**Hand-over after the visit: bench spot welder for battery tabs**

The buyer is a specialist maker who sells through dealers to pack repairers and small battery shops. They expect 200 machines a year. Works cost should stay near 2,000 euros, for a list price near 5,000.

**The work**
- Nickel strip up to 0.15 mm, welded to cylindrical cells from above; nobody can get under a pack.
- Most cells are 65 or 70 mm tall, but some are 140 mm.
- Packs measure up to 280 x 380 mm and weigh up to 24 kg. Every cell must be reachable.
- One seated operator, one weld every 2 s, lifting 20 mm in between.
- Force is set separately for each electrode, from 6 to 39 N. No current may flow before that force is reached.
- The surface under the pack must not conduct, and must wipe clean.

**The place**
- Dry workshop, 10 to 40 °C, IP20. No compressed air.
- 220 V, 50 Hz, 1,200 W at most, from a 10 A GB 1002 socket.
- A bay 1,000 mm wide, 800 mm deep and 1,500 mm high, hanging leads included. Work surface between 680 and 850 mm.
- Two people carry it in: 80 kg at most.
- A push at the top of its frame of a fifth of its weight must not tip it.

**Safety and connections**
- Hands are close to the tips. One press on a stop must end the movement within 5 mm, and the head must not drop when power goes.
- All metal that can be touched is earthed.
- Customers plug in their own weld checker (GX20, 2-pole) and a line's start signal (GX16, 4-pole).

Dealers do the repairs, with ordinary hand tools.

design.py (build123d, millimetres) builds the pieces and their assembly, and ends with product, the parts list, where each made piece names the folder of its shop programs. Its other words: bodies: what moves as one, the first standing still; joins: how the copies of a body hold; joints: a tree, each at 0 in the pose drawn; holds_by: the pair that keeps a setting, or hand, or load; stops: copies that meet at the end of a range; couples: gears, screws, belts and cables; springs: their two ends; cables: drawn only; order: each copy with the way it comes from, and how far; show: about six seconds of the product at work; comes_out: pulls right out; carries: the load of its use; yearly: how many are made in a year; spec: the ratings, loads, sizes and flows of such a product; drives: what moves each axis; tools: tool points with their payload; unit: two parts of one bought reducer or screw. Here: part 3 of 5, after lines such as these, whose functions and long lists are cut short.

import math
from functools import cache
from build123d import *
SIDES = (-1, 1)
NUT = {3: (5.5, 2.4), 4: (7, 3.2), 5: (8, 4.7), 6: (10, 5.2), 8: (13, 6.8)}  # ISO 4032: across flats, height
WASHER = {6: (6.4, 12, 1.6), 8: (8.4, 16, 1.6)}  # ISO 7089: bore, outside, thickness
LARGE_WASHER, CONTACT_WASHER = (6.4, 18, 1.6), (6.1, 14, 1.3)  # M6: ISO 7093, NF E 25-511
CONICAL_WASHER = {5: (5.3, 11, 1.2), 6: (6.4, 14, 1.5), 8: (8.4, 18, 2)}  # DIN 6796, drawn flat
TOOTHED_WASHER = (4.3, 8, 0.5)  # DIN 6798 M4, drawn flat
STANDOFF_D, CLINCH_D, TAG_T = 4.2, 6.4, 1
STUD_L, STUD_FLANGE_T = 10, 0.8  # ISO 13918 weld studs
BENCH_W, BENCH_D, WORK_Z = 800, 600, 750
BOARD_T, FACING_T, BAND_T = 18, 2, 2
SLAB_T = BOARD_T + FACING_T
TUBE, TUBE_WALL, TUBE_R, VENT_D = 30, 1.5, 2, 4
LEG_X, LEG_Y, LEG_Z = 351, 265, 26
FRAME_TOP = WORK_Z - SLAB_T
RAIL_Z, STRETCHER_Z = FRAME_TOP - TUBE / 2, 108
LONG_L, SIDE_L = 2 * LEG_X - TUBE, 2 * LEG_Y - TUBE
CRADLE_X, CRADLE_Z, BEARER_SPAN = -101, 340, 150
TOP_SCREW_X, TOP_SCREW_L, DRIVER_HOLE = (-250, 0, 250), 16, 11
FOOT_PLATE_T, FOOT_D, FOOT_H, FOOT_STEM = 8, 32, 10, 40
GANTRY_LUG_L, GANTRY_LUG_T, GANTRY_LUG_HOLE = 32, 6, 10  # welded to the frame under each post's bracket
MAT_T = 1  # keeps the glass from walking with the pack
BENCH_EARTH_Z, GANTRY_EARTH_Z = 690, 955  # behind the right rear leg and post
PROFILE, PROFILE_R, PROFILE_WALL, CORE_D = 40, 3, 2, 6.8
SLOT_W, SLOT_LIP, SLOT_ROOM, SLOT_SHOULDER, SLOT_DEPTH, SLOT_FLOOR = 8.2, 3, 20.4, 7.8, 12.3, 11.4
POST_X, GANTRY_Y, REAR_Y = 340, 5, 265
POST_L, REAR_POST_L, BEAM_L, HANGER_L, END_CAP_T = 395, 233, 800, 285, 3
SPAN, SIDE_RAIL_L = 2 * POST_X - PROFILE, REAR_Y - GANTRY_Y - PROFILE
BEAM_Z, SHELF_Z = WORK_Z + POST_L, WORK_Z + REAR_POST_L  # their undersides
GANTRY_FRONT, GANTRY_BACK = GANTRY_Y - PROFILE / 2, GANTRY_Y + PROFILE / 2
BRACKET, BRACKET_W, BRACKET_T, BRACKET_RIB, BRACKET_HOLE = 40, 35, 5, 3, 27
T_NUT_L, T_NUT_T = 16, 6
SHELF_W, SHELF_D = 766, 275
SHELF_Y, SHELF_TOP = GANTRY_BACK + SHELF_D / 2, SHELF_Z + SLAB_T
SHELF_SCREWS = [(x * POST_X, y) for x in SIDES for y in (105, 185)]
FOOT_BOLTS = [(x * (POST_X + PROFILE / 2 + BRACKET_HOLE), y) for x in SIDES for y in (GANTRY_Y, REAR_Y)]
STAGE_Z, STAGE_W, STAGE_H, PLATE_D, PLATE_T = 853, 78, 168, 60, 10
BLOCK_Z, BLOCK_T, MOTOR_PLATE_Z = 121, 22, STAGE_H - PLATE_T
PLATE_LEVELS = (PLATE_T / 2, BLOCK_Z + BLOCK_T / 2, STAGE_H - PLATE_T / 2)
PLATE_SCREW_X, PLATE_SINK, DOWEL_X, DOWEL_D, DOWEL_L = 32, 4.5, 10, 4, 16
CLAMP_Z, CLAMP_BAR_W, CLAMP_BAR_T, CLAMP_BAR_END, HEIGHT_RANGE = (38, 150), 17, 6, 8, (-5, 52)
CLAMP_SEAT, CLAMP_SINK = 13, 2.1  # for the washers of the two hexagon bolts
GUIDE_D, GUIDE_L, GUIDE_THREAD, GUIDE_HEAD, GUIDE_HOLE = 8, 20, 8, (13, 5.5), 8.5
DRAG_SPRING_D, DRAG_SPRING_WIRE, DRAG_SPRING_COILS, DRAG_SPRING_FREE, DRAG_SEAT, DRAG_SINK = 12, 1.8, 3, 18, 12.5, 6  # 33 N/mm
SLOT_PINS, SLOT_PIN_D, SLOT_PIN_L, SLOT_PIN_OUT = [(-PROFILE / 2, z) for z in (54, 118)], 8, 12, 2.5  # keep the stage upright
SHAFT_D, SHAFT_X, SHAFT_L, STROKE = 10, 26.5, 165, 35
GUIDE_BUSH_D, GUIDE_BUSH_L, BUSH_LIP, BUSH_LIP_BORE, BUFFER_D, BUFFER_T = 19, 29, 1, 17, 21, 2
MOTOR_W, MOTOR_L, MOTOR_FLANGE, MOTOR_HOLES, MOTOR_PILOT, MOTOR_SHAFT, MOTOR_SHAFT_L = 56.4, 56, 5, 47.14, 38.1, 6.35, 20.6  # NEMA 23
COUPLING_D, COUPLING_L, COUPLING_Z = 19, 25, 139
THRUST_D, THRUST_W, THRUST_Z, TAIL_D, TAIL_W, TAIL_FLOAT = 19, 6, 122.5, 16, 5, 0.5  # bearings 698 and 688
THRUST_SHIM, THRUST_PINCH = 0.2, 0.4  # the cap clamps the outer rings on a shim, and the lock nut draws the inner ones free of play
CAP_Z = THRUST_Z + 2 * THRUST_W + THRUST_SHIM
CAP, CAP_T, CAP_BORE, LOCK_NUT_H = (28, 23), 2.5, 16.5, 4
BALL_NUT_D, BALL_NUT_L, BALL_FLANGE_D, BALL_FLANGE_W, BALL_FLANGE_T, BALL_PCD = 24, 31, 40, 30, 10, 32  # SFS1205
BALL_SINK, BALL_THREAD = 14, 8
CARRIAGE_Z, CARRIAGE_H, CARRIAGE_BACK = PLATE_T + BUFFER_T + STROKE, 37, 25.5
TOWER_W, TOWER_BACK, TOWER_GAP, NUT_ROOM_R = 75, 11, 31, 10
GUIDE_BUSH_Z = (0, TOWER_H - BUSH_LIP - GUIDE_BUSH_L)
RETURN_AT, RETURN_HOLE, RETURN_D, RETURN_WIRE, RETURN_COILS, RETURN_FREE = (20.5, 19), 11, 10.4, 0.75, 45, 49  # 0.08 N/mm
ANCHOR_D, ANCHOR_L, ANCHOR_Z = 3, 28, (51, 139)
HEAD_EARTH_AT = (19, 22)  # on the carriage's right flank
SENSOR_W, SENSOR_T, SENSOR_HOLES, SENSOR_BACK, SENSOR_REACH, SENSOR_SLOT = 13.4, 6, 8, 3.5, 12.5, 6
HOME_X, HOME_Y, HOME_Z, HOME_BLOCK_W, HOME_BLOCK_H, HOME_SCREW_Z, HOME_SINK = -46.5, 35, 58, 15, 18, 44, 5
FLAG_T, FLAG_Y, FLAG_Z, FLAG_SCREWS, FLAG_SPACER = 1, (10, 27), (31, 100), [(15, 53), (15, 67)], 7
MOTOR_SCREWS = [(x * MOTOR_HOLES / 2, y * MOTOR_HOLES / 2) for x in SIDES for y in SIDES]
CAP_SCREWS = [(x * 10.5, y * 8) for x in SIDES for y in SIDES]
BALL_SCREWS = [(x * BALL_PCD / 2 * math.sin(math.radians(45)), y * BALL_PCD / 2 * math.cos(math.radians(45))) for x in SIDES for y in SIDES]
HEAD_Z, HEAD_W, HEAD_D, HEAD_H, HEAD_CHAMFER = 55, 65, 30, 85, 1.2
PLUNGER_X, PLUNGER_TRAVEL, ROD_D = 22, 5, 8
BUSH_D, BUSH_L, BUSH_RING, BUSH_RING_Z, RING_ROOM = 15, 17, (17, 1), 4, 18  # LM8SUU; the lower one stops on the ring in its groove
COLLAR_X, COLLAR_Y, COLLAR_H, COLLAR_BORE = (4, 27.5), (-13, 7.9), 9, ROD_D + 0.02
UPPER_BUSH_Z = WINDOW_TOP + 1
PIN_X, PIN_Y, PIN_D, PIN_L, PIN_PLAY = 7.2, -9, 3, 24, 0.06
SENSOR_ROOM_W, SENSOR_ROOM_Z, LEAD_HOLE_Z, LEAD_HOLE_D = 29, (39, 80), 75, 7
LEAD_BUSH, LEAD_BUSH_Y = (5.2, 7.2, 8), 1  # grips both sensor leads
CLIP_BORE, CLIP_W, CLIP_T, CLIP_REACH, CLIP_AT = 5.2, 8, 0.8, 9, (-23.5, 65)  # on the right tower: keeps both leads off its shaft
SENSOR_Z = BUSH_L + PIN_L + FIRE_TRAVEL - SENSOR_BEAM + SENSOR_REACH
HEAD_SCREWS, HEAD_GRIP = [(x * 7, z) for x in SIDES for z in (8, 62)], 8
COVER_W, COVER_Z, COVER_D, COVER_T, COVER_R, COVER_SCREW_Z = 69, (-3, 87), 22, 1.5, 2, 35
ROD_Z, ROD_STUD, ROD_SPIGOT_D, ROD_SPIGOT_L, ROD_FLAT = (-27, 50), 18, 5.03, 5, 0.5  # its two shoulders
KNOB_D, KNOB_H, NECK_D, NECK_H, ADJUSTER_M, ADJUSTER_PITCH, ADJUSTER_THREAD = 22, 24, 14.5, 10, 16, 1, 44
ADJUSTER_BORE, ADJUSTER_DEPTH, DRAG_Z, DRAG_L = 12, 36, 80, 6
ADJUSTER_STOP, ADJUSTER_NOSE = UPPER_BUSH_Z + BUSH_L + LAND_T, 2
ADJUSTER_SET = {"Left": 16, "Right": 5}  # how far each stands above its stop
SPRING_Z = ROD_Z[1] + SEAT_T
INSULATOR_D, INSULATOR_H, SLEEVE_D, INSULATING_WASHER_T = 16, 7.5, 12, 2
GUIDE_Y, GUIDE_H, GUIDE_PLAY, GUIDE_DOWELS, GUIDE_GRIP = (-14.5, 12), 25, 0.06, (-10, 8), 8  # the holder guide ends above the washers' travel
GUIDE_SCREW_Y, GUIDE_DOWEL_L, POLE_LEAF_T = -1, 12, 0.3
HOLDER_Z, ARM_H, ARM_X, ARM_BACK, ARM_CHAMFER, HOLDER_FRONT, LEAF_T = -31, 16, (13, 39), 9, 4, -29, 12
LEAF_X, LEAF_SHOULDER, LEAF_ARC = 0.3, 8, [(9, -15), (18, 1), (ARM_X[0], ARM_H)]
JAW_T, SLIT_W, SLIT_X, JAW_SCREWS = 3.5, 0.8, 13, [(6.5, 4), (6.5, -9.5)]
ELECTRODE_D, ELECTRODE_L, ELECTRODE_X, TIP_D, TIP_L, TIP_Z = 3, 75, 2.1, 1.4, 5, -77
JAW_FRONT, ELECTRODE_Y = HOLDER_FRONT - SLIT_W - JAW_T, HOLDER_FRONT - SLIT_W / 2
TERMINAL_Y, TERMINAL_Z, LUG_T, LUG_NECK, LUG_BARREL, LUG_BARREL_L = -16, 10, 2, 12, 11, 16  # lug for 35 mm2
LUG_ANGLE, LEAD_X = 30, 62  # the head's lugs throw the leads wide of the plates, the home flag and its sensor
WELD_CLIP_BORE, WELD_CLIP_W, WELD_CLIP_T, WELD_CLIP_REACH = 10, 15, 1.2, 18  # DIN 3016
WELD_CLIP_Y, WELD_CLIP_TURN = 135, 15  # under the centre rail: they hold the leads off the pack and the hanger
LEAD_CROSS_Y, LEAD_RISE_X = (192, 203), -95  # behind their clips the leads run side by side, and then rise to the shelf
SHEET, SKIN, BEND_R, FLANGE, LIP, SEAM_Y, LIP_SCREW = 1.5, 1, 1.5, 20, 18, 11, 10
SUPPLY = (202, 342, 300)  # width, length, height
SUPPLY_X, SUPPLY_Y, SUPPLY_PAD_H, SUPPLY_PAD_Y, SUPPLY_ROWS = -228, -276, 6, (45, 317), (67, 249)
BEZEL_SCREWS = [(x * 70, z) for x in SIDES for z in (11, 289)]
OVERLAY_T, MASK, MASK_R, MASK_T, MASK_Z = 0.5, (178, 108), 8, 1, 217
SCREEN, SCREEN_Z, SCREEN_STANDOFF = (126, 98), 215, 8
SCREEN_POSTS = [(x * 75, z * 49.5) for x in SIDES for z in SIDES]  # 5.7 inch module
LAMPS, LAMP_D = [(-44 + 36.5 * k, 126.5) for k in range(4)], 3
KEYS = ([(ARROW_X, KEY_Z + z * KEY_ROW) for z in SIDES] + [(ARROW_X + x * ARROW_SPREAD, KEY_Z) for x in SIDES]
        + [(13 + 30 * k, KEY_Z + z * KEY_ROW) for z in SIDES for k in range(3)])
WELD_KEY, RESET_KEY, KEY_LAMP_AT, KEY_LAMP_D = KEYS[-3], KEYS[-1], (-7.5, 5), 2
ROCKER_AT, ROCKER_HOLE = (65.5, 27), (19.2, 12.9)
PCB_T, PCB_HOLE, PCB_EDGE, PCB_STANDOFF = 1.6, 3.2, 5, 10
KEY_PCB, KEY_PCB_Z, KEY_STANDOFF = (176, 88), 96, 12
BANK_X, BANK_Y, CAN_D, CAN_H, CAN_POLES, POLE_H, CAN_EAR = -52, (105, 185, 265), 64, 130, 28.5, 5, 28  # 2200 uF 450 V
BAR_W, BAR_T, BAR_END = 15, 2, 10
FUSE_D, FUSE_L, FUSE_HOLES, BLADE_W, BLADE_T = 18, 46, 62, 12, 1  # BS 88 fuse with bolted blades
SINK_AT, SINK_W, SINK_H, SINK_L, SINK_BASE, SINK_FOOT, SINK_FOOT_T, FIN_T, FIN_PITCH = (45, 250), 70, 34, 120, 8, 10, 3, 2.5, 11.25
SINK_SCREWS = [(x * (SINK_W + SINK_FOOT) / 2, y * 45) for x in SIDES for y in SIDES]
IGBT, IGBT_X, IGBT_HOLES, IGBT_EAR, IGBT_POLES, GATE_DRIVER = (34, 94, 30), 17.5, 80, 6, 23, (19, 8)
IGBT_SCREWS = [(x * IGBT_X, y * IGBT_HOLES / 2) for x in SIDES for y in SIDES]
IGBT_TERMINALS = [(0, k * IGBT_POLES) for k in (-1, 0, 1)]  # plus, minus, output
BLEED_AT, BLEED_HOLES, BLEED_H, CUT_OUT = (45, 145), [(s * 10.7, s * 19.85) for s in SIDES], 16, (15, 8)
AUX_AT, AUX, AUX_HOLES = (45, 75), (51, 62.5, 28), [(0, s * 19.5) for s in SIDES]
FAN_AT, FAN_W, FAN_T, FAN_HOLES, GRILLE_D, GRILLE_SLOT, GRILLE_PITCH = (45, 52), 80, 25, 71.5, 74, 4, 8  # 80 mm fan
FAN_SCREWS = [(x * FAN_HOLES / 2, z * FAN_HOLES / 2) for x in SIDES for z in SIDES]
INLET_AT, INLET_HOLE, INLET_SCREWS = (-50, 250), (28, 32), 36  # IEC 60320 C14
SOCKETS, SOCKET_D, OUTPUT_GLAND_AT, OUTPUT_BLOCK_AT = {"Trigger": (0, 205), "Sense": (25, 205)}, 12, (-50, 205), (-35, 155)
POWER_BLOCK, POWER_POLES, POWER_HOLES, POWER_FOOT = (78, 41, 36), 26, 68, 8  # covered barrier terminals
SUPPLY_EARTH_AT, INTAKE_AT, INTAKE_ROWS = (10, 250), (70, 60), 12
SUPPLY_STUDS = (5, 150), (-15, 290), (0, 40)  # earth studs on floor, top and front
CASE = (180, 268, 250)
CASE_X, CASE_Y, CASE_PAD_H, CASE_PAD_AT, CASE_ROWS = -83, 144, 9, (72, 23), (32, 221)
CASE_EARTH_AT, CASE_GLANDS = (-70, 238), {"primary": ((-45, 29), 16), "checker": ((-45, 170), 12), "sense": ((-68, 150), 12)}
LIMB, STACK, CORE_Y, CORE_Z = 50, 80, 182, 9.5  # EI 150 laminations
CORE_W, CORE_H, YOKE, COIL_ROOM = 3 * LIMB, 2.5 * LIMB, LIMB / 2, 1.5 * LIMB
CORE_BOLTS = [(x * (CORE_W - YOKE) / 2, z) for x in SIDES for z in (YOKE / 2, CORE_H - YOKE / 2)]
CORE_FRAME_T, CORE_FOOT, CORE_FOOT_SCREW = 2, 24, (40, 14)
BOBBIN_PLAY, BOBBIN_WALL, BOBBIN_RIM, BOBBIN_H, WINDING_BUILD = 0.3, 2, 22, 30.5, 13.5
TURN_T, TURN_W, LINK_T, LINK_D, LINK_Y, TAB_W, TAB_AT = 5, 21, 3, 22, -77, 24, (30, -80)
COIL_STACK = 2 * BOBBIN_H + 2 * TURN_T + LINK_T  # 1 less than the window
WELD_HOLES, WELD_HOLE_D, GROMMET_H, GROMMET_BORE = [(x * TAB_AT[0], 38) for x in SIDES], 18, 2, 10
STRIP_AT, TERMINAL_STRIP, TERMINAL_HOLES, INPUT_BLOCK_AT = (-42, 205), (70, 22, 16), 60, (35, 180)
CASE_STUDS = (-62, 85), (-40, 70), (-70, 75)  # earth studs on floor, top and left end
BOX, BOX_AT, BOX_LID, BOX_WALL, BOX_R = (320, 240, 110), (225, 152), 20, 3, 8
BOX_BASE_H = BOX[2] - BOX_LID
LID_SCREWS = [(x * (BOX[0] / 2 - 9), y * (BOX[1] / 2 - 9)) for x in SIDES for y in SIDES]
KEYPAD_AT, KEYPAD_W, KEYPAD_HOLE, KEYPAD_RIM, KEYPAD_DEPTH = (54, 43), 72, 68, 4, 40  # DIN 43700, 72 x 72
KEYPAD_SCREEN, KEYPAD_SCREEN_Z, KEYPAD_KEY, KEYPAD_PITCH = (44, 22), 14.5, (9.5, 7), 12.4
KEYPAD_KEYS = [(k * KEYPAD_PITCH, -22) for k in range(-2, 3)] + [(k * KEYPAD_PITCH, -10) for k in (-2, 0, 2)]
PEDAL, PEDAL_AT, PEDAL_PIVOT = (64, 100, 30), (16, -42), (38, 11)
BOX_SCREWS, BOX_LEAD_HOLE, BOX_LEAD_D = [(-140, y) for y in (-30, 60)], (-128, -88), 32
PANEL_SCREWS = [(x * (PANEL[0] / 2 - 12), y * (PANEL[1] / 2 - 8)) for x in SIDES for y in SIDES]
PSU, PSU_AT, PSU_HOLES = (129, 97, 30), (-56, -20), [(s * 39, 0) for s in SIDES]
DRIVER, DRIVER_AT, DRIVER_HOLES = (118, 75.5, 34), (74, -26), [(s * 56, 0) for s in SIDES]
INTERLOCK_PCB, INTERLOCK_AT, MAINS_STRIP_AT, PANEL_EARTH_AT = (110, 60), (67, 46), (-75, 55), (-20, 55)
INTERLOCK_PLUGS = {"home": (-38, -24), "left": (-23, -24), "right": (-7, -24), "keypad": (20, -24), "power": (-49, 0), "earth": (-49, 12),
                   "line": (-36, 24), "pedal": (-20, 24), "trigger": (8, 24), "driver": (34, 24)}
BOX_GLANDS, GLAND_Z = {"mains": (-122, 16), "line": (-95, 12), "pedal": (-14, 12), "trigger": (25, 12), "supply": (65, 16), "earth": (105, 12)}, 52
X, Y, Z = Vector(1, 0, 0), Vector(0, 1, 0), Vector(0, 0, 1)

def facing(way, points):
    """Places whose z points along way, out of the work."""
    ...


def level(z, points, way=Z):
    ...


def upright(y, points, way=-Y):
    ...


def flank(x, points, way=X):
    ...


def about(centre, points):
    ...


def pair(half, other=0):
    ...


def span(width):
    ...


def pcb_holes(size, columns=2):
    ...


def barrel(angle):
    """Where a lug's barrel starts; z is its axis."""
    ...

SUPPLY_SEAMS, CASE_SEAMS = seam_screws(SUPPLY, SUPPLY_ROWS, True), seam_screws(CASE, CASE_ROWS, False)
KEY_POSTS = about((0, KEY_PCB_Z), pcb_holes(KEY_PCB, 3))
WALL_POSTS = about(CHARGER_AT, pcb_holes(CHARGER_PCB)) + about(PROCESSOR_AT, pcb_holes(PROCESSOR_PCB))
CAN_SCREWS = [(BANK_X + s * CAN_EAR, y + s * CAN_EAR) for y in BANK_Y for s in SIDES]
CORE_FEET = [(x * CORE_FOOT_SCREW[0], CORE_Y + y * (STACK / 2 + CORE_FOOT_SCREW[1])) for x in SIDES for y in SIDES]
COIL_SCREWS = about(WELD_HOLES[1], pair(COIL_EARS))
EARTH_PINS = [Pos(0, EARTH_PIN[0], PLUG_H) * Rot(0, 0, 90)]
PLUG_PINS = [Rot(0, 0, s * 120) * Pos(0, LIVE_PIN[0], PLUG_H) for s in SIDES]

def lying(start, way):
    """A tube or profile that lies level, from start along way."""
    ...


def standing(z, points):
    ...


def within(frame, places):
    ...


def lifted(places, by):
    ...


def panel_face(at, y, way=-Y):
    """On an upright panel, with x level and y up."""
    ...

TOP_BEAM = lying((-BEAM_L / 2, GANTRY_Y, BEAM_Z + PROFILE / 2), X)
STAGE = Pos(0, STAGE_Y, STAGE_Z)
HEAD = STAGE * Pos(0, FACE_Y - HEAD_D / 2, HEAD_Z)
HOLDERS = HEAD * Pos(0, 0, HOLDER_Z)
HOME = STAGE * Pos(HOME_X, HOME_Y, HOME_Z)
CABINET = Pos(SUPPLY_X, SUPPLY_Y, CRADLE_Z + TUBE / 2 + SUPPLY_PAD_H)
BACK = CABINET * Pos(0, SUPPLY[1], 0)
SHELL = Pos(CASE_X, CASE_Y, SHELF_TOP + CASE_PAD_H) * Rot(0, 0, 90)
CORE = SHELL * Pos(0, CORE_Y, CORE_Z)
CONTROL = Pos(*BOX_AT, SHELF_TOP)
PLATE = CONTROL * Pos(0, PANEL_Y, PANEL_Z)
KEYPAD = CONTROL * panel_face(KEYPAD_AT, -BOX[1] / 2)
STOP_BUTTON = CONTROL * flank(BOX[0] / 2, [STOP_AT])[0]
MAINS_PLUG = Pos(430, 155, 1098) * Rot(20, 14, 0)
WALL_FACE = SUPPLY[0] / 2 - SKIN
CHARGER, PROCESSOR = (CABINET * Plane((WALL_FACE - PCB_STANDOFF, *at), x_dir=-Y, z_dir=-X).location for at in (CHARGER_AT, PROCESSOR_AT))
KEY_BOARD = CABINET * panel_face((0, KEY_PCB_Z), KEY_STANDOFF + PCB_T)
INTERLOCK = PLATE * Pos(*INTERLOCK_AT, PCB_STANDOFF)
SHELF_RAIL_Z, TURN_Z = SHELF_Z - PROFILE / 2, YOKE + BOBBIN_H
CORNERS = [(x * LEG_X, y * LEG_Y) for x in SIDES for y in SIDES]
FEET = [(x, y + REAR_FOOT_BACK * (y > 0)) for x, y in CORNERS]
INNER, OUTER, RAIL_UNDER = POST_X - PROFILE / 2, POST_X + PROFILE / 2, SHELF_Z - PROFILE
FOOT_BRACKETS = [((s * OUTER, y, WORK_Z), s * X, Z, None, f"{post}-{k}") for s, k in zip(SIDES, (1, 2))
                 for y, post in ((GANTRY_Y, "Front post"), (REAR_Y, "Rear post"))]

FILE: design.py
BRACKETS = [joint for s, k in zip(SIDES, (1, 2)) for joint in (
    ((s * INNER, REAR_Y, RAIL_UNDER), -s * X, -Z, "Rear beam-1", f"Rear post-{k}"),
    ((s * INNER, REAR_Y - PROFILE / 2, SHELF_RAIL_Z), -s * X, -Y, "Rear beam-1", f"Side rail-{k}"),
    ((s * POST_X, GANTRY_BACK, RAIL_UNDER), Y, -Z, f"Side rail-{k}", f"Front post-{k}"),
    ((s * PROFILE, REAR_Y - PROFILE / 2, SHELF_RAIL_Z), s * X, -Y, "Rear beam-1", "Centre rail-1"),
    ((s * PROFILE / 2, GANTRY_BACK, RAIL_UNDER), Y, -Z, "Centre rail-1", "Hanger-1"),
    ((s * INNER, GANTRY_Y, BEAM_Z), -s * X, -Z, "Top beam-1", f"Front post-{k}"),
    ((s * PROFILE, GANTRY_Y, BEAM_Z), s * X, -Z, "Top beam-1", "Hanger-1"))]
BRACKET_LEGS = [(Plane(Vector(corner) + along * BRACKET_HOLE, x_dir=along, z_dir=out).location, host)
                for corner, a, b, first, second in BRACKETS + FOOT_BRACKETS for along, out, host in ((a, b, first), (b, a, second)) if host]
HEIGHT_STOPS = [at for s, z, end in zip(SIDES, CLAMP_Z, HEIGHT_RANGE) for at in pair(PROFILE / 2, z + end + s * (CLAMP_BAR_END + T_NUT_L / 2))]
LUGS = [HOLDERS * Plane((s * ARM_X[1], TERMINAL_Y, TERMINAL_Z), x_dir=Y, z_dir=s * X).location for s in SIDES]
TABS = [(TAB_AT[0], TAB_AT[1], TURN_Z + TURN_T), (-TAB_AT[0], TAB_AT[1], TURN_Z + 2 * TURN_T + LINK_T)]
FORCE_SENSORS = [HEAD * Plane((s * PIN_X, PIN_Y + SENSOR_T / 2, SENSOR_Z), x_dir=-X, z_dir=-Y).location for s in SIDES]
CLIP = STAGE * Plane((TOWER_W / 2, CLIP_AT[0], CARRIAGE_Z + CLIP_AT[1]), x_dir=-Y, z_dir=X).location
HEAD_EARTH = within(STAGE, flank(STAGE_W / 2, about((0, CARRIAGE_Z), [HEAD_EARTH_AT])))
CLIP_NUTS = [Plane((x, y, RAIL_UNDER), x_dir=Y, z_dir=-Z).location for x, y in pair(PROFILE / 2, WELD_CLIP_Y)]
WELD_CLIPS = [at * Rot(0, 0, s * (90 - WELD_CLIP_TURN)) for s, at in zip(SIDES, CLIP_NUTS)]
BOARD_POSTS = flank(WALL_FACE, WALL_POSTS, -X)
POLES = [(BANK_X + x, y) for x, _ in pair(CAN_POLES / 2) for y in BANK_Y]
BAR_Z = SHEET + CAN_H + POLE_H
FUSE = CABINET * Pos(BANK_X + CAN_POLES / 2, BANK_Y[1], BAR_Z + BAR_T)
IGBT_FACES = within(CABINET, standing(SHEET + SINK_H + IGBT[2], about(SINK_AT, pair(IGBT_X))))
CORE_NUTS = within(CORE, upright(STACK / 2 + CORE_FRAME_T, CORE_BOLTS, Y))
BOX_GLAND_AT = {name: CONTROL * upright(BOX[1] / 2, [(x, GLAND_Z)], Y)[0] for name, (x, d) in BOX_GLANDS.items()}
CASE_GLAND_AT = {name: SHELL * upright(CASE[1], [at], Y)[0] for name, (at, d) in CASE_GLANDS.items()}
OUTPUT_GLAND = BACK * upright(0, [OUTPUT_GLAND_AT], Y)[0]
SOCKET_AT = {name: BACK * upright(0, [at], Y)[0] for name, at in SOCKETS.items()}
POWER_BLOCKS = [BACK * panel_face(OUTPUT_BLOCK_AT, -SHEET), SHELL * panel_face(INPUT_BLOCK_AT, CASE[1] - SHEET) * Rot(0, 0, 90)]
POWER_SCREWS = [terminals * Pos(x, y) for terminals in POWER_BLOCKS for x, y in pair(POWER_HOLES / 2)]
EARTHS = [BACK * upright(0, [SUPPLY_EARTH_AT], Y)[0], SHELL * upright(0, [CASE_EARTH_AT])[0], PLATE * level(0, [PANEL_EARTH_AT], -Z)[0]]
PANEL_STUDS = [frame * place for frame, size, (floor, top, end), y, way in ((CABINET, SUPPLY, SUPPLY_STUDS, SHEET, Y),
                                                                             (SHELL, CASE, CASE_STUDS, CASE[1] - SHEET, -Y))
               for place in level(SHEET, [floor]) + level(size[2] - SKIN, [top], -Z) + upright(y, [end], way)]
STUD_PANELS = ["Supply base-1", "Supply cover-1", "Supply front-1", "Case base-1", "Case cover-1", "Case left end-1"]
BENCH_EARTH, GANTRY_EARTH = upright(LEG_Y + TUBE / 2, [(LEG_X, BENCH_EARTH_Z)],
                                    Y), [Plane((POST_X, REAR_Y + PROFILE / 2, GANTRY_EARTH_Z), x_dir=Z, z_dir=Y).location]
FLOOR_BOLTS = [(at, 1) for at in CAN_SCREWS] + [(at, SINK_FOOT_T) for at in about(SINK_AT, SINK_SCREWS)] + [(at, 2.5)
        for at in about(BLEED_AT, BLEED_HOLES)]
TERMINAL_SEATS = within(CORE, facing(-Z, [(0, LINK_Y, TURN_Z), *((x, y, z - TURN_T) for x, y, z in TABS)]))
LEAD_GLAND = CONTROL * Pos(*BOX_LEAD_HOLE, BOX_WALL)
STRIPS = [SHELL * panel_face(STRIP_AT, CASE[1] - SHEET), PLATE * Pos(*MAINS_STRIP_AT, SHEET)]


def in_hanger_slot(points):
    return [STAGE * Plane((x, PLATE_D / 2 + PLATE_T, z), x_dir=Z, z_dir=-Y).location for x, z in points]


def seam_places(frame, seams, piece):
    return [frame * place for places, outer, _ in seams if outer == piece for place in places]


def glands(d):
    """The glands of one size, each with the thickness of its wall."""
    walls = (CASE_GLANDS, CASE_GLAND_AT, SHEET), (BOX_GLANDS, BOX_GLAND_AT, BOX_WALL)
    return [(at[name], wall) for sizes, at, wall in walls for name, (_, size) in sizes.items() if size == d] + [(OUTPUT_GLAND, SHEET)] * (d == 16)


def behind(place, wall):
    return place * Pos(0, 0, -wall) * Rot(180, 0, 0)


EARTH_SEATS = [behind(at, SHEET) for at in EARTHS] + lifted(PANEL_STUDS, STUD_FLANGE_T)

AT = {
    # bench
    "Leg": standing(LEG_Z, CORNERS),
    "Long rail": [lying((-LONG_L / 2, y * LEG_Y, RAIL_Z), X) for y in SIDES],
    "Side tube": [lying((x, -SIDE_L / 2, z), Y)
                  for middle, half, z in ((0, LEG_X, RAIL_Z), (0, LEG_X, STRETCHER_Z), (SUPPLY_X, BEARER_SPAN / 2, CRADLE_Z))
                  for x in (middle - half, middle + half)],
    "Cross stretcher": [lying((-LONG_L / 2, 0, STRETCHER_Z), X)],
    "Cradle post": standing(CRADLE_Z - TUBE / 2, [(CRADLE_X, y * LEG_Y) for y in SIDES]),
    "Cradle rail": [lying((TUBE / 2 - LEG_X, y * LEG_Y, CRADLE_Z), X) for y in SIDES],
    "Foot plate": standing(LEG_Z - FOOT_PLATE_T, FEET[::2]),
    "Rear foot plate": standing(LEG_Z - FOOT_PLATE_T, FEET[1::2]),
    "Gantry lug": [Pos(x, y, FRAME_TOP - GANTRY_LUG_T) * Rot(0, 0, 180 * (x < 0)) for x, y in FOOT_BOLTS],
    "Levelling foot": standing(0, FEET),

    "Foot nut": standing(LEG_Z - FOOT_PLATE_T - NUT[8][1], FEET),
    "Earth stud": BENCH_EARTH,
    "Bench earth tag": lifted(BENCH_EARTH, STUD_FLANGE_T),
    "Earth stud nut": lifted(BENCH_EARTH, STUD_FLANGE_T + TAG_T),
    "Worktop": [Pos(0, 0, FRAME_TOP)],
    "Worktop facing": [Pos(0, 0, FRAME_TOP + BOARD_T)],
    "Worktop long band": [lying((-BENCH_W / 2, y * (BENCH_D - BAND_T) / 2, FRAME_TOP + SLAB_T / 2), X) for y in SIDES],
    "Worktop end band": [lying((x * (BENCH_W - BAND_T) / 2, BAND_T - BENCH_D / 2, FRAME_TOP + SLAB_T / 2), Y) for x in SIDES],
    "Worktop screw": level(FRAME_TOP - TUBE_WALL, [(x, y * LEG_Y) for x in TOP_SCREW_X for y in SIDES], -Z),
    "Glass mat": [Pos(0, 0, WORK_Z)],
    "Glass": [Pos(0, 0, WORK_Z + MAT_T)],
    # gantry
    "Front post": standing(WORK_Z, pair(POST_X, GANTRY_Y)),
    "Rear post": standing(WORK_Z, pair(POST_X, REAR_Y)),
    "Top beam": [TOP_BEAM],
    "Rear beam": [lying((-SPAN / 2, REAR_Y, SHELF_RAIL_Z), X)],
    "Side rail": [lying((x * POST_X, GANTRY_BACK, SHELF_RAIL_Z), Y) for x in SIDES],
    "Centre rail": [lying((0, GANTRY_BACK, SHELF_RAIL_Z), Y)],
    "Hanger": [Pos(0, GANTRY_Y, BEAM_Z - HANGER_L)],
    "Bracket": [Plane(corner, x_dir=a, z_dir=b).location for corner, a, b, *_ in BRACKETS],
    "Foot bracket": [Plane(corner, x_dir=a, z_dir=b).location for corner, a, b, *_ in FOOT_BRACKETS],
    "Bracket nut": [place for place, _ in BRACKET_LEGS],
    "Bracket screw": lifted([place for place, _ in BRACKET_LEGS], BRACKET_T),
    "Foot bolt": level(WORK_Z + BRACKET_T, FOOT_BOLTS),
    "Foot bolt washer": level(FRAME_TOP - GANTRY_LUG_T, FOOT_BOLTS, -Z),
    "Foot bolt nut": level(FRAME_TOP - GANTRY_LUG_T - WASHER[8][2], FOOT_BOLTS, -Z),
    "Post strip": [Pos(x * POST_X, GANTRY_FRONT, WORK_Z) * Rot(0, 0, 180) for x in SIDES],
    "Beam strip": [TOP_BEAM * Rot(0, 0, turn) * Pos(0, PROFILE / 2, 0) for turn in (90, 0)],
    "Rail strip": [lying((x * INNER, GANTRY_BACK, SHELF_RAIL_Z), Y) * Rot(0, 0, -90 * x) for x in SIDES],
    "End cap": [lying((x * BEAM_L / 2, GANTRY_Y, BEAM_Z + PROFILE / 2), x * X) for x in SIDES],
    "Shelf": [Pos(0, SHELF_Y, SHELF_Z)],
    "Shelf facing": [Pos(0, SHELF_Y, SHELF_Z + BOARD_T)],
    "Shelf long band": [lying((-SHELF_W / 2, SHELF_Y + y * (SHELF_D - BAND_T) / 2, SHELF_Z + SLAB_T / 2), X) for y in SIDES],
    "Shelf end band": [lying((x * (SHELF_W - BAND_T) / 2, GANTRY_BACK + BAND_T, SHELF_Z + SLAB_T / 2), Y) for x in SIDES],
    "Shelf nut": [Pos(x, y, SHELF_Z) * Rot(0, 0, 90) for x, y in SHELF_SCREWS],
    "Shelf screw": standing(SHELF_TOP, SHELF_SCREWS[:2]),
    "Box bolt washer": standing(SHELF_TOP + BOX_WALL, SHELF_SCREWS[2:]),
    "Box bolt": standing(SHELF_TOP + BOX_WALL + WASHER[6][2], SHELF_SCREWS[2:]),
    "Gantry earth nut": GANTRY_EARTH,
    "Contact washer": GANTRY_EARTH,
    "Gantry earth tag": [place for k in range(2) for place in lifted(GANTRY_EARTH, CONTACT_WASHER[2] + k * TAG_T)],
    "Gantry earth screw": lifted(GANTRY_EARTH, CONTACT_WASHER[2] + 2 * TAG_T),
    "Clip nut": CLIP_NUTS,
    "Welding lead clip": WELD_CLIPS,
    "Clip screw": lifted(WELD_CLIPS, 2 * WELD_CLIP_T),
    # stage
    "Stop nut": in_hanger_slot(HEIGHT_STOPS),
    "Stop screw": lifted(in_hanger_slot(HEIGHT_STOPS), 10 - SLOT_DEPTH),
    "Clamp bar": lifted(in_hanger_slot(pair(PROFILE / 2)), -SLOT_LIP - CLAMP_BAR_T),
    "Clamp washer": lifted(in_hanger_slot(pair(PROFILE / 2, CLAMP_Z[0])), PLATE_T - CLAMP_SINK),
    "Clamp screw": lifted(in_hanger_slot(pair(PROFILE / 2, CLAMP_Z[0])), PLATE_T - CLAMP_SINK + WASHER[6][2]),
    "Drag spring": lifted(in_hanger_slot(pair(PROFILE / 2, CLAMP_Z[1])), PLATE_T - DRAG_SINK),
    "Guide screw": lifted(in_hanger_slot(pair(PROFILE / 2, CLAMP_Z[1])), GUIDE_L - SLOT_LIP),
    "Slot pin": lifted(in_hanger_slot(SLOT_PINS), -SLOT_PIN_OUT),
    "Back plate": [STAGE * Pos(0, PLATE_D / 2, 0)],
    "Bottom plate": [STAGE],
    "Bearing block": [STAGE * Pos(0, 0, BLOCK_Z)],
    "Motor plate": [STAGE * Pos(0, 0, MOTOR_PLATE_Z)],
    "Plate screw": within(STAGE, upright(PLATE_D / 2 + PLATE_T - PLATE_SINK, [at for z in PLATE_LEVELS for at in pair(PLATE_SCREW_X, z)], Y)),
    "Plate dowel": within(STAGE, upright(PLATE_D / 2 + PLATE_T - 0.5 - DOWEL_L, [at for z in PLATE_LEVELS for at in pair(DOWEL_X, z)], Y)),
    "Guide shaft": within(STAGE, standing((STAGE_H - SHAFT_L) / 2, pair(SHAFT_X))),
    "Shaft screw": [STAGE * flank(s * (SHAFT_X + SHAFT_D / 2 + 6), [(0, z)], s * X)[0] for z in PLATE_LEVELS[::2] for s in SIDES],
    "Buffer": [STAGE * Pos(s * SHAFT_X, 0, z) for z in (PLATE_T, MOTOR_PLATE_Z - BUFFER_T) for s in SIDES],
    "Tail bearing": [STAGE * Pos(0, 0, PLATE_T - TAIL_W)],
    "Thrust bearing": [STAGE * Pos(0, 0, THRUST_Z + k * (THRUST_W + THRUST_SHIM)) for k in range(2)],
    "Bearing cap": [STAGE * Pos(0, 0, CAP_Z)],
    "Thrust shim": [STAGE * Pos(0, 0, THRUST_Z + THRUST_W)],
    "Cap screw": within(STAGE, level(CAP_Z + CAP_T, CAP_SCREWS)),
    "Lock nut": [STAGE * Pos(0, 0, CAP_Z)],
    "Coupling": [STAGE * Pos(0, 0, COUPLING_Z)],
    "Motor": [STAGE * Pos(0, 0, STAGE_H)],
    "Motor screw": within(STAGE, level(STAGE_H + MOTOR_FLANGE, MOTOR_SCREWS)),
    "Ball screw": [STAGE],
    "Ball nut": [STAGE * Pos(0, 0, CARRIAGE_Z + CARRIAGE_H - BALL_SINK)],
    "Ball nut screw": within(STAGE, level(CARRIAGE_Z + CARRIAGE_H - BALL_SINK + BALL_FLANGE_T, BALL_SCREWS)),
    "Carriage": [STAGE * Pos(0, 0, CARRIAGE_Z)],
    "Carriage bush": [STAGE * Pos(s * SHAFT_X, 0, CARRIAGE_Z + z) for z in GUIDE_BUSH_Z for s in SIDES],
    "Bush spacer": within(STAGE, standing(CARRIAGE_Z + GUIDE_BUSH_L, pair(SHAFT_X))),
    "Return spring": [STAGE * Pos(*RETURN_AT, ANCHOR_Z[0] + ANCHOR_D / 2)],
    "Anchor pin": within(STAGE, flank(STAGE_W / 2 - ANCHOR_L, [(RETURN_AT[1], z) for z in ANCHOR_Z])),
    "Sensor block": [HOME],
    "Sensor block screw": within(STAGE, flank(HOME_SINK - STAGE_W / 2 - HOME_BLOCK_W, [(HOME_Y, HOME_SCREW_Z)], -X)),
    "Home sensor": [HOME * Rot(0, 0, 180)],
    "Home sensor screw": within(HOME, level(SENSOR_T, pair(SENSOR_HOLES / 2))),
    "Flag spacer": within(STAGE, flank(-STAGE_W / 2, FLAG_SCREWS, -X)),
    "Home flag": [STAGE * Plane.YZ.offset(-STAGE_W / 2 - FLAG_SPACER - FLAG_T).location],
    "Flag screw": within(STAGE, flank(-STAGE_W / 2 - FLAG_SPACER - FLAG_T, FLAG_SCREWS, -X)),
    # head
    "Head body": [HEAD],
    "Head screw": within(HEAD, upright(HEAD_D / 2 - HEAD_GRIP, HEAD_SCREWS)),
    "Plunger bush": within(HEAD, standing(UPPER_BUSH_Z, pair(PLUNGER_X))),
    "Ringed bush": within(HEAD, standing(0, pair(PLUNGER_X))),
    "Plunger rod": within(HEAD, standing(0, pair(PLUNGER_X))),
    "Collar": [HEAD * Pos(s * PLUNGER_X, 0, BUSH_L + COLLAR_H / 2) * Rot(0, 90 - 90 * s, 0) for s in SIDES],
    "Collar pin": within(HEAD, standing(BUSH_L, pair(PIN_X, PIN_Y))),
    "Collar screw": within(HEAD, upright(ROD_FLAT - ROD_D / 2 - 8, pair(PLUNGER_X, BUSH_L + COLLAR_H / 2))),
    "Spring seat": within(HEAD, standing(ROD_Z[1], pair(PLUNGER_X))),
    "Left force spring": [HEAD * Pos(-PLUNGER_X, 0, SPRING_Z)],
    "Right force spring": [HEAD * Pos(PLUNGER_X, 0, SPRING_Z)],
    "Force adjuster": [HEAD * Pos(s * PLUNGER_X, 0, ADJUSTER_STOP + up) for s, up in zip(SIDES, ADJUSTER_SET.values())],
    "Drag screw": within(HEAD, upright(-ADJUSTER_M / 2 - DRAG_L, pair(PLUNGER_X, DRAG_Z))),
    "Lead bush": within(HEAD, upright(LEAD_BUSH_Y, [(0, LEAD_HOLE_Z)], Y)),
    "Force sensor": FORCE_SENSORS,
    "Force sensor screw": [sensor * Pos(x, y, SENSOR_T) for sensor in FORCE_SENSORS for x, y in pair(SENSOR_HOLES / 2)],
    "Lead clip": [CLIP],
    "Lead clip screw": lifted([CLIP], 2 * CLIP_T),
    "Head earth washer": HEAD_EARTH,
    "Head earth tag": lifted(HEAD_EARTH, TOOTHED_WASHER[2]),
    "Head earth screw": lifted(HEAD_EARTH, TOOTHED_WASHER[2] + TAG_T),
    "Head cover": [HEAD * Pos(0, -HEAD_D / 2, 0)],
    "Head cover screw": within(HEAD, upright(-HEAD_D / 2 - COVER_T, [(0, COVER_SCREW_Z)])),
    "Holder guide": [HEAD],
    "Guide dowel": within(HEAD, standing(-GUIDE_DOWEL_L / 2, [(0, y) for y in GUIDE_DOWELS])),
    "Holder guide screw": within(HEAD, level(-GUIDE_GRIP, [(0, GUIDE_SCREW_Y)], -Z)),
    "Rod cup": within(HOLDERS, standing(0, pair(PLUNGER_X))),
    "Insulating bush": within(HOLDERS, standing(0, pair(PLUNGER_X))),
    "Insulating washer": within(HOLDERS, standing(-INSULATING_WASHER_T, pair(PLUNGER_X))),
    "Holder washer": within(HOLDERS, level(-INSULATING_WASHER_T, pair(PLUNGER_X), -Z)),
    "Holder spring washer": within(HOLDERS, level(-INSULATING_WASHER_T - LARGE_WASHER[2], pair(PLUNGER_X), -Z)),
    "Holder nut": within(HOLDERS, level(-INSULATING_WASHER_T - LARGE_WASHER[2] - CONICAL_WASHER[6][2], pair(PLUNGER_X), -Z)),
    "Left holder": [HOLDERS],
    "Right holder": [HOLDERS],
    "Pole leaf": [HOLDERS * Plane.YZ.offset(-LEAF_X).location],
    "Jaw screw": within(HOLDERS, upright(JAW_FRONT, [(s * x, z) for s in SIDES for x, z in JAW_SCREWS])),
    "Electrode": within(HEAD, standing(TIP_Z, pair(ELECTRODE_X, ELECTRODE_Y))),
    "Head lug": LUGS,
    "Lug washer": lifted(LUGS, LUG_T),
    "Lug screw": lifted(LUGS, LUG_T + CONICAL_WASHER[5][2]),
    # supply
    "Supply base": [CABINET],
    "Supply cover": [CABINET],
    "Supply front": [CABINET],
    "Supply back": [BACK],
    "Supply base screw": seam_places(CABINET, SUPPLY_SEAMS, "base"),
    "Supply cover screw": seam_places(CABINET, SUPPLY_SEAMS, "cover"),
    "Supply foot": within(CABINET, standing(0, [at for y in SUPPLY_PAD_Y for at in pair(BEARER_SPAN / 2, y)])),
    "Bezel": [CABINET],
    "Bezel screw": within(CABINET, upright(SHEET, BEZEL_SCREWS, Y)),
    "Overlay": [CABINET],
    "Screen mask": [CABINET * Pos(0, -OVERLAY_T, MASK_Z)],
    "Screen": [CABINET * panel_face((0, SCREEN_Z), SCREEN_STANDOFF)],
    "Screen standoff": within(CABINET, upright(0, about((0, SCREEN_Z), SCREEN_POSTS), Y)),
    "Screen screw": within(CABINET, upright(SCREEN_STANDOFF + PCB_T, about((0, SCREEN_Z), SCREEN_POSTS), Y)),
    "Key board": [KEY_BOARD],
    "Key standoff": within(CABINET, upright(0, KEY_POSTS, Y)),
    "Key board screw": within(CABINET, upright(KEY_STANDOFF + PCB_T, KEY_POSTS, Y)),
    "Key": [CABINET * panel_face(at, KEY_STANDOFF) for at in KEYS if at not in (WELD_KEY, RESET_KEY)],
    "Reset key": [CABINET * panel_face(RESET_KEY, KEY_STANDOFF)],
    "Weld key": [CABINET * panel_face(WELD_KEY, KEY_STANDOFF)],
    "Light pipe": within(CABINET, upright(-OVERLAY_T, LAMPS)),
    "Rocker": [CABINET * panel_face(ROCKER_AT, 0)],
    "Charger board": [CHARGER],
    "Processor board": [PROCESSOR],
    "Board standoff": within(CABINET, BOARD_POSTS),
    "Board screw": within(CABINET, lifted(BOARD_POSTS, PCB_STANDOFF + PCB_T)),
    "Capacitor": within(CABINET, standing(SHEET, [(BANK_X, y) for y in BANK_Y])),
    "Capacitor clamp": within(CABINET, standing(SHEET, [(BANK_X, y) for y in BANK_Y])),
    "Floor screw": within(CABINET, level(0, [at for at, _ in FLOOR_BOLTS], -Z)),
    "Floor nut": [CABINET * Pos(*at, SHEET + foot) * Rot(0, 0, 90) for at, foot in FLOOR_BOLTS],
    "Bus bar": within(CABINET, standing(BAR_Z, about((BANK_X, BANK_Y[1]), pair(CAN_POLES / 2)))),
    "Bus bar screw": [CABINET * Pos(*at, BAR_Z + BAR_T + BLADE_T * (at == (BANK_X + CAN_POLES / 2, BANK_Y[1]))) for at in POLES],
    "Bank fuse": [FUSE],
    "Fuse screw": [FUSE * Pos(FUSE_HOLES, 0, BLADE_T)],
    "Fuse nut": [behind(FUSE * Pos(FUSE_HOLES, 0), 0)],
    "Heat sink": [CABINET * Pos(*SINK_AT, SHEET)],
    "IGBT": within(CABINET, standing(SHEET + SINK_H, about(SINK_AT, pair(IGBT_X)))),
    "IGBT screw": within(CABINET, level(SHEET + SINK_H + IGBT_EAR, about(SINK_AT, IGBT_SCREWS))),
    "Snubber": [face * Pos(0, -IGBT_POLES / 2) * Rot(0, 0, 90 - 90 * s) for s, face in zip(SIDES, IGBT_FACES)],
    "Pole screw": [face * Pos(x, y, BLADE_T * (y <= 0)) for face in IGBT_FACES for x, y in IGBT_TERMINALS],
    "Bleed resistor": [CABINET * Pos(*BLEED_AT, SHEET)],
    "Auxiliary supply": [CABINET * Pos(*AUX_AT, SHEET)],
    "Auxiliary supply screw": within(CABINET, level(0, about(AUX_AT, AUX_HOLES), -Z)),
    "Fan": [BACK * panel_face(FAN_AT, -SHEET)],
    "Fan screw": within(BACK, upright(0, about(FAN_AT, FAN_SCREWS), Y)),
    "Mains inlet": [BACK * panel_face(INLET_AT, 0, Y)],
    "Inlet screw": within(BACK, upright(3, about(INLET_AT, pair(INLET_SCREWS / 2)), Y)),
    "Appliance plug": [BACK * panel_face(INLET_AT, 3, Y) * Pos(0, 4, 0)],
    "Power block": POWER_BLOCKS,
    "Power block screw": [behind(at, SHEET) for at in POWER_SCREWS],
    "Power block nut": [at * Pos(0, 0, POWER_FOOT) * Rot(0, 0, 90) for at in POWER_SCREWS],
    **{f"{name} socket": [at] for name, at in SOCKET_AT.items()},
    **{f"{name} socket nut": [behind(at, SHEET)] for name, at in SOCKET_AT.items()},
    **{f"{name} plug": lifted([at], 2) for name, at in SOCKET_AT.items()},
    "Earth screw": EARTHS,
    "Panel stud": PANEL_STUDS,
    "Earth washer": EARTH_SEATS,
    "Earth tag": lifted(EARTH_SEATS, TOOTHED_WASHER[2]),
    "Earth nut": lifted(EARTH_SEATS, TOOTHED_WASHER[2] + TAG_T),
    # transformer
    "Case base": [SHELL],
    "Case cover": [SHELL],
    "Case right end": [SHELL],
    "Case left end": [SHELL * Pos(0, CASE[1], 0)],
    "Case base screw": seam_places(SHELL, CASE_SEAMS, "base"),
    "Case cover screw": seam_places(SHELL, CASE_SEAMS, "cover"),
    "Case foot": within(SHELL, standing(0, [at for y in (CASE_PAD_AT[1], CASE[1] - CASE_PAD_AT[1]) for at in pair(CASE_PAD_AT[0], y)])),
    "E stack": [CORE],
    "I stack": [CORE],
    "Core frame": [SHELL * Pos(0, CORE_Y + s * STACK / 2, SHEET) * Rot(0, 0, 90 - 90 * s) for s in SIDES],
    "Core bolt": within(CORE, upright(-STACK / 2 - CORE_FRAME_T, CORE_BOLTS)),
    "Core nut": [at * Pos(0, 0, TAG_T * (k == 1)) for k, at in enumerate(CORE_NUTS)],
    "Core earth tag": CORE_NUTS[1:2],
    "Core foot nut": within(SHELL, level(SHEET + CORE_FRAME_T, CORE_FEET)),
    "Core foot screw": within(SHELL, level(0, CORE_FEET, -Z)),
    "Bobbin": [CORE * Pos(0, 0, YOKE), CORE * Pos(0, 0, YOKE + COIL_STACK) * Rot(0, 180, 0)],
    "Primary": [CORE * Pos(0, 0, z + BOBBIN_WALL) for z in (YOKE, YOKE + COIL_STACK - BOBBIN_H)],
    "Secondary turn": [CORE * Pos(0, 0, TURN_Z), CORE * Pos(0, 0, TABS[1][2]) * Rot(0, 180, 0)],
    "Separator": [CORE * Pos(0, 0, TURN_Z + TURN_T)],
    "Turn link": [CORE * Pos(0, LINK_Y, TURN_Z + TURN_T)],
    "Transformer lug": [CORE * Pos(*tab) * Rot(0, 0, -90) for tab in TABS],
    "Link bolt": [CORE * Pos(0, LINK_Y, TABS[1][2])],
    "Terminal bolt": [CORE * Pos(x, y, z + LUG_T) for x, y, z in TABS],
    "Terminal washer": TERMINAL_SEATS,
    "Terminal nut": lifted(TERMINAL_SEATS, CONICAL_WASHER[8][2]),
    "Grommet": within(SHELL, standing(0, WELD_HOLES)),
    "Current coil": [SHELL * Pos(*WELD_HOLES[1], SHEET)],
    "Current coil screw": within(SHELL, level(0, COIL_SCREWS, -Z)),
    "Current coil nut": within(SHELL, level(SHEET + 2, COIL_SCREWS)),
    "Terminal strip": STRIPS[:1],
    "Terminal strip screw": [behind(STRIPS[0] * Pos(x, y), SHEET) for x, y in pair(TERMINAL_HOLES / 2)],
    "Terminal strip nut": [STRIPS[0] * Pos(x, y, 5) * Rot(0, 0, 90) for x, y in pair(TERMINAL_HOLES / 2)],
    "Large gland": [at for at, _ in glands(16)],
    "Large gland nut": [behind(*seat) for seat in glands(16)],
    "Small gland": [at for at, _ in glands(12)],
    "Small gland nut": [behind(*seat) for seat in glands(12)],
    "Checker plug": [Plane((-211, 40, 1113), z_dir=(-2, 0, 1)).location],
    # control box
    "Control box": [CONTROL],
    "Box screw": within(CONTROL, level(BOX_WALL, BOX_SCREWS)),
    "Lead gland": [LEAD_GLAND],
    "Lead gland nut": [behind(LEAD_GLAND, BOX_WALL)],
    "Mains strip": STRIPS[1:],
    "Mains strip screw": within(STRIPS[1], standing(5, pair(TERMINAL_HOLES / 2))),
    "Box lid": [CONTROL * Pos(0, 0, BOX_BASE_H)],
    "Lid screw": within(CONTROL, level(BOX_BASE_H + 6, LID_SCREWS)),
    "Mounting plate": [PLATE],
    "Mounting plate screw": within(PLATE, level(SHEET, PANEL_SCREWS)),
    "Motor supply": [PLATE * Pos(*PSU_AT, SHEET)],
    "Motor supply screw": within(PLATE, level(0, about(PSU_AT, PSU_HOLES), -Z)),
    "Stepper driver": [PLATE * Pos(*DRIVER_AT, SHEET)],
    "Driver screw": within(PLATE, level(SHEET + 4, about(DRIVER_AT, DRIVER_HOLES))),
    "Interlock board": [INTERLOCK],
    "Interlock standoff": within(PLATE, level(0, about(INTERLOCK_AT, pcb_holes(INTERLOCK_PCB)))),
    "Interlock screw": within(INTERLOCK, level(PCB_T, pcb_holes(INTERLOCK_PCB))),
    "Keypad case": [KEYPAD],
    "Keypad face": [KEYPAD * Pos(0, 0, KEYPAD_RIM - 1)],
    "Keypad screen": [KEYPAD * Pos(0, KEYPAD_SCREEN_Z, KEYPAD_RIM - 1)],
    "Keypad key": within(KEYPAD, standing(KEYPAD_RIM - 0.5, KEYPAD_KEYS)),
    "Stop button": [STOP_BUTTON],
    "Stop knob": lifted([STOP_BUTTON], 13),
    "Stop earth tag": [behind(STOP_BUTTON, BOX_WALL)],
    "Stop button nut": [behind(STOP_BUTTON, BOX_WALL + TAG_T)],
    "Pedal": [CONTROL * Pos(*PEDAL_AT, BOX[2])],
    "Mains plug": [MAINS_PLUG],
    "Plug pin": within(MAINS_PLUG, PLUG_PINS),

    "Earth pin": within(MAINS_PLUG, EARTH_PINS),
    "Line plug": [Plane((322, 118, 10), z_dir=(-8, 1, 0)).location],
}


# ---------------------------------------------------------------- cables

def spot(frame, x=0, y=0, z=0):
    return (frame * Pos(x, y, z)).position


def way_of(frame, x, y, z):
    return (spot(frame, x, y, z) - frame.position).normalized()


def laid(points, radius):
    """Stations along straight runs with round corners."""
    points = [Vector(p) for p in points]
    stations = [(points[0], (points[1] - points[0]).normalized())]
    for a, b, c in zip(points, points[1:], points[2:]):
        into, out = (b - a).normalized(), (c - b).normalized()
        back = radius * math.tan(math.radians(into.get_angle(out)) / 2)
        stations += [(b - into * back, into), (b + out * back, out)] if back > 0.5 else [(b, out)]
    return stations + [(points[-1], (points[-1] - points[-2]).normalized())]


def hung(before, points, after):
    """The stations before and after, with a free-hanging stretch through points between them."""
    line = [before[-1][0], *map(Vector, points), after[0][0]]
    return before + [(b, ((b - a).normalized() + (c - b).normalized()).normalized()) for a, b, c in zip(line, line[1:], line[2:])] + after


def cable(d, stations, finish="black rubber", moving=None, count=0):
    """The first count stations ride on the moving body."""
    return {"d": d, "finish": finish, "through": [[moving if k < count else "frame", [round(v, 1) for v in at], [round(v, 3) for v in way]]
                                                  for k, (at, way) in enumerate(stations)]}


def wire(d, colour, *points):
    return cable(d, laid(points, BEND * d), colour + " plastic")


def riser(frame, at, height, z=PCB_T):
    """A terminal, and the place over it where its wire turns."""
    return [spot(frame, *at, z), spot(frame, *at, z + height)]


def jumper(d, colour, start, end, *between):
    return wire(d, colour, *start, *between, *reversed(end))


def leaving(frame, z):
    """Straight out of a gland or plug at the height z."""
    return [(spot(frame, z=z), way_of(frame, 0, 0, 1))]


def entering(frame, z):
    return [(spot(frame, z=z), way_of(frame, 0, 0, -1))]


def out_of_box(name, d, start, *between, drop=335):
    """From a terminal in the control box through its gland and down behind the shelf."""
    outlet = BOX_GLAND_AT[name]
    x, _, z = outlet.position
    return laid([*start, *between, spot(outlet, z=-8 - BEND * d), (x, drop, z), (x, drop, SHELF_Z)], BEND * d)


BEND = 3.3  # bend radius over diameter
WELD_D, PRIMARY_D, MAINS_D, SIGNAL_D, SENSOR_D = 10, 9, 8, 5, 2.5
PSU_FACE = PLATE * Pos(PSU_AT[0] - PSU[0] / 2 + 6, PSU_AT[1], SHEET + PSU[2] / 2)
DRIVER_FACE = PLATE * Pos(DRIVER_AT[0], DRIVER_AT[1] - DRIVER[1] / 2 + 6, SHEET + DRIVER[2] - 14)
AUX_FACE, BLEED_FACE = CABINET * Pos(AUX_AT[0] - AUX[0] / 2 + 6, AUX_AT[1], SHEET + AUX[2] / 2), AT["Bleed resistor"][0]
BANK_FACE, KEYPAD_BACK = CABINET * Pos(BANK_X, BANK_Y[1], BAR_Z + BAR_T + 5), KEYPAD * Pos(0, 0, -KEYPAD_DEPTH)
WINDING_END, TWIN = STACK / 2 + BOBBIN_PLAY + BOBBIN_WALL + WINDING_BUILD, ((-1, "red"), (1, "black"))
FLOOR_HOLE, EARTH_CORE = CONTROL * Pos(*BOX_LEAD_HOLE, 0), "#b8c820"


def pole(strip, k, height):
    return riser(strip, (10 * k, 0), height, TERMINAL_STRIP[2] - 6)


def mouth(terminals, k, side, length):
    """The opening of a power block's pole, and the place beside it where its wire turns."""
    return [spot(terminals, SIDES[k] * POWER_POLES / 2, side * (POWER_BLOCK[1] / 2 + out), POWER_BLOCK[2] / 2) for out in (-8, length)]


def tag(k, y, height):
    return riser(AT["Earth tag"][k - 1], (0, y), height, TAG_T)


def screw_head(name, k, at, height):
    return riser(AT[name][k - 1], at, height, 5)


def stop_pole(x, y, length):
    return riser(STOP_BUTTON, (x, y), -length, -40)


def into_box(d, offset, height, end):
    """Up through the shelf and the gland in the floor of the control box."""
    return laid([spot(FLOOR_HOLE, *offset, -SLAB_T - 2), spot(FLOOR_HOLE, *offset, height), *reversed(end)], BEND * d)


def welding_lead(k, body):
    """It leaves its lug outward and hangs free beside the stage; from its clip it runs under the centre rail and up through the shelf."""
    head, end = LUGS[k] * barrel(LUG_ANGLE), spot(AT["Transformer lug"][1 - k] * barrel(0), z=LUG_BARREL_L)
    bend = spot(head, z=LUG_BARREL_L + (LEAD_X - abs(spot(head, z=LUG_BARREL_L).X)) / math.sin(math.radians(LUG_ANGLE)))
    slack = [(SIDES[k] * x, y, z) for x, y, z in ((67, -14, 863), (70, 42, 873), (57, 90, 917))]
    on_head = laid([spot(head, z=LUG_BARREL_L), bend, slack[0]], BEND * WELD_D)[:-1]
    into, out = (spot(WELD_CLIPS[k], WELD_CLIP_REACH, -SIDES[k] * y, WELD_CLIP_T + WELD_CLIP_BORE / 2) for y in span(WELD_CLIP_W))
    corner = out + (out - into) * ((LEAD_CROSS_Y[k] - out.Y) / (out.Y - into.Y))
    x, y, _ = spot(SHELL, *WELD_HOLES[k])
    clipped = laid([into, out, corner, (LEAD_RISE_X, corner.Y, corner.Z), (x, y, SHELF_Z - WELD_D), (x, y, end.Z), end], BEND * WELD_D)
    return cable(WELD_D, hung(on_head, slack, clipped), moving=body, count=len(on_head))


def force_sensor_lead(k, name):
    """Out of the lead bush, along the head's back and down through the clip; it hangs free from there to the shelf."""
    off = SIDES[k] * CLIP_BORE / 4
    start, z = spot(FORCE_SENSORS[k], 0, -SENSOR_BACK, SENSOR_T / 2), LEAD_HOLE_Z + off
    clipped, height = spot(CLIP, CLIP_REACH, CLIP_W / 2, CLIP_T + CLIP_BORE / 2 + off), spot(HEAD, z=z).Z
    on_head = laid([start, spot(HEAD, 0, PIN_Y - 3.5, z), (0, clipped.Y, height), (clipped.X, clipped.Y, height), clipped], BEND * SENSOR_D)
    slack = [(x + 3 * k, y, z) for x, y, z in ((50, -70, 927), (62, -29, 914), (74, 10, 918), (86, 46, 940))]
    return cable(SENSOR_D, hung(on_head, slack, into_box(SENSOR_D, (3 * k - 1.5, -3.5), 72 + 3 * k,
            riser(INTERLOCK, INTERLOCK_PLUGS[name], 50 + 3 * k))), moving="carriage", count=len(on_head))


def along_the_back(x, z, y):
    """Behind the rear beam to the left post, and down behind post and leg."""
    return [(x, y, z), (-POST_X - 8, y, z), (-POST_X - 8, y, 675)]


# Rails and what they feed
# 220 V 50 Hz, 5 A: mains plug > mains cord > fuse in the terminal strip > first pole of the stop button > motor supply,
#   and by the feed cord > inlet > rocker > 12 V supply, and through the bleed resistor's thermal switch > charger board.
#   The charger has a fuse of its own, which a crowbar blows if the bank passes 400 V.
#   The earth core goes to the strip, and from there to the mounting plate, the stop button, the gantry, the bench,
#   each of the eight cabinet panels and the transformer's core, every one on a masked screw or stud of its own.
#   The mounting plate also earths the head, the motor's case, the pedal and the line plug, and the transformer case the checker plug.
# 24 V, 4.5 A from the motor supply > second pole of the stop button > stepper driver (motor lead, set to 1.4 A a phase) and interlock board,
#   and from that the keypad controller. The stop button so ends the feed in 10 ms, or 0.8 mm, and drops the trigger relay.
#   Home sensor, both force sensors, pedal, controller and the driver's step lead end on the interlock board.
#   The feed goes down only while both force sensors report clear, so a broken lead stops it. At the first that doesn't, the controller brakes
#   within 1 mm, and the board itself cuts off the steps after 28 ms, or 2.3 mm of the plungers' last 3.5. There is no brake and no encoder.
#   The trigger lead fires the supply only if both sensors report pressed and the supply reports ready, and brings back its done.
# 12 V, 1.3 A from the auxiliary supply: processor board, and from it the fan, both gate drivers, the charger's control,
#   and at 5 V the screen and the key board. Unless the processor holds it off, the bleed resistor drains the bank: 330 to 60 V in 11 s.
# Bank, 80 to 330 V, 136 A in pulses: charger board > bus bars > bank fuse > bridge of two IGBT modules > power block > primary cable,
#   3 x 2.5 mm2 and wired in at both ends > power block > both primaries in series. The snubbers hold the modules to 450 V at turn-off.
#   The bridge reverses after 1 ms and then every 2 ms, so that the core stays under 1.2 T. The current coil has the sense lead to itself.
# Secondary, 76 to 2, 8.7 V, floating: two turns > two leads of 35 mm2 > holders > electrodes > strip.
#   The bank discharges, so the current sags. From 330 V, with 1.3 uH in loop and transformer: 5100 A peak in a short circuit; in a weld of 2 milliohm
#   3750 A peak, 2550 A rms or 21 kVA over 5 ms, and 2250 A rms over 20 ms, which leave 215 V.
# The cores of a sheathed cable are drawn as one, and the ring lugs and plugs on inside wires are left out
CABLES = [
    welding_lead(0, "left plunger"),
    welding_lead(1, "right plunger"),
    cable(SIGNAL_D, hung([(spot(STAGE, MOTOR_W / 2, 5, STAGE_H + 22), X)],
                         [(54, -48, 1018), (59, -42, 972), (71, -14, 945), (90, 20, 940), (101, 52, 954)],
                         into_box(SIGNAL_D, (0.5, 2), 62, riser(DRIVER_FACE, (-35, 0), 30, 0))), moving="stage", count=1),  # motor
    force_sensor_lead(0, "left"),
    force_sensor_lead(1, "right"),
    cable(SENSOR_D, hung([(spot(AT["Head earth tag"][0], 0, 4.5, TAG_T), X)],  # the head's earth lead
                         [(60, -28, 902), (78, 0, 884), (96, 30, 902), (107, 50, 942)],
                         into_box(SENSOR_D, (4.2, -1.4), 78, tag(3, -4, 64))), EARTH_CORE + " plastic", moving="carriage", count=1),
    cable(SENSOR_D, hung([(spot(HOME, 0, SENSOR_BACK, SENSOR_T / 2), Y)],
                         [(-46, 4, 906), (-42, 38, 897), (-20, 76, 900), (30, 86, 925), (72, 76, 960)],
                         into_box(SENSOR_D, (-4, -0.5), 68, riser(INTERLOCK, INTERLOCK_PLUGS["home"], 46))), moving="stage", count=1),
    cable(MAINS_D, hung(out_of_box("mains", MAINS_D, [spot(STRIPS[1], -20, TERMINAL_STRIP[1] / 2, 12)]),  # mains cord
                        [(109, 335, 847), (123, 335, 754), (162, 335, 597), (182, 335, 490), (179, 335, 381), (141, 335, 285), (67, 335, 251),
                         (-7, 335, 287), (-40, 335, 370), (-42, 335, 470),
                         (-26, 335, 597), (-9, 335, 754), (-3, 330, 900), (0, 318, 990), (6, 270, 1022), (22, 195, 1040), (39, 155, 1082),
                         (58, 150, 1116), (102, 150, 1135), (172, 150, 1144), (295, 150, 1146), (365, 151, 1130)],
                        [(spot(MAINS_PLUG, -32, 0, 12), way_of(MAINS_PLUG, 1, 0, 0))])),
    cable(SIGNAL_D, hung(out_of_box("line", SIGNAL_D, riser(INTERLOCK, INTERLOCK_PLUGS["line"], 45),
                                    spot(CONTROL, BOX_GLANDS["line"][0], 70, 68), drop=322),  # start and done signals for a line
                         [(116, 322, 867), (104, 322, 755), (114, 322, 600), (128, 322, 434), (135, 322, 235), (142, 322, 93), (158, 308, 22),
                          (185, 220, 4), (237, 148, 6)], entering(AT["Line plug"][0], 40))),
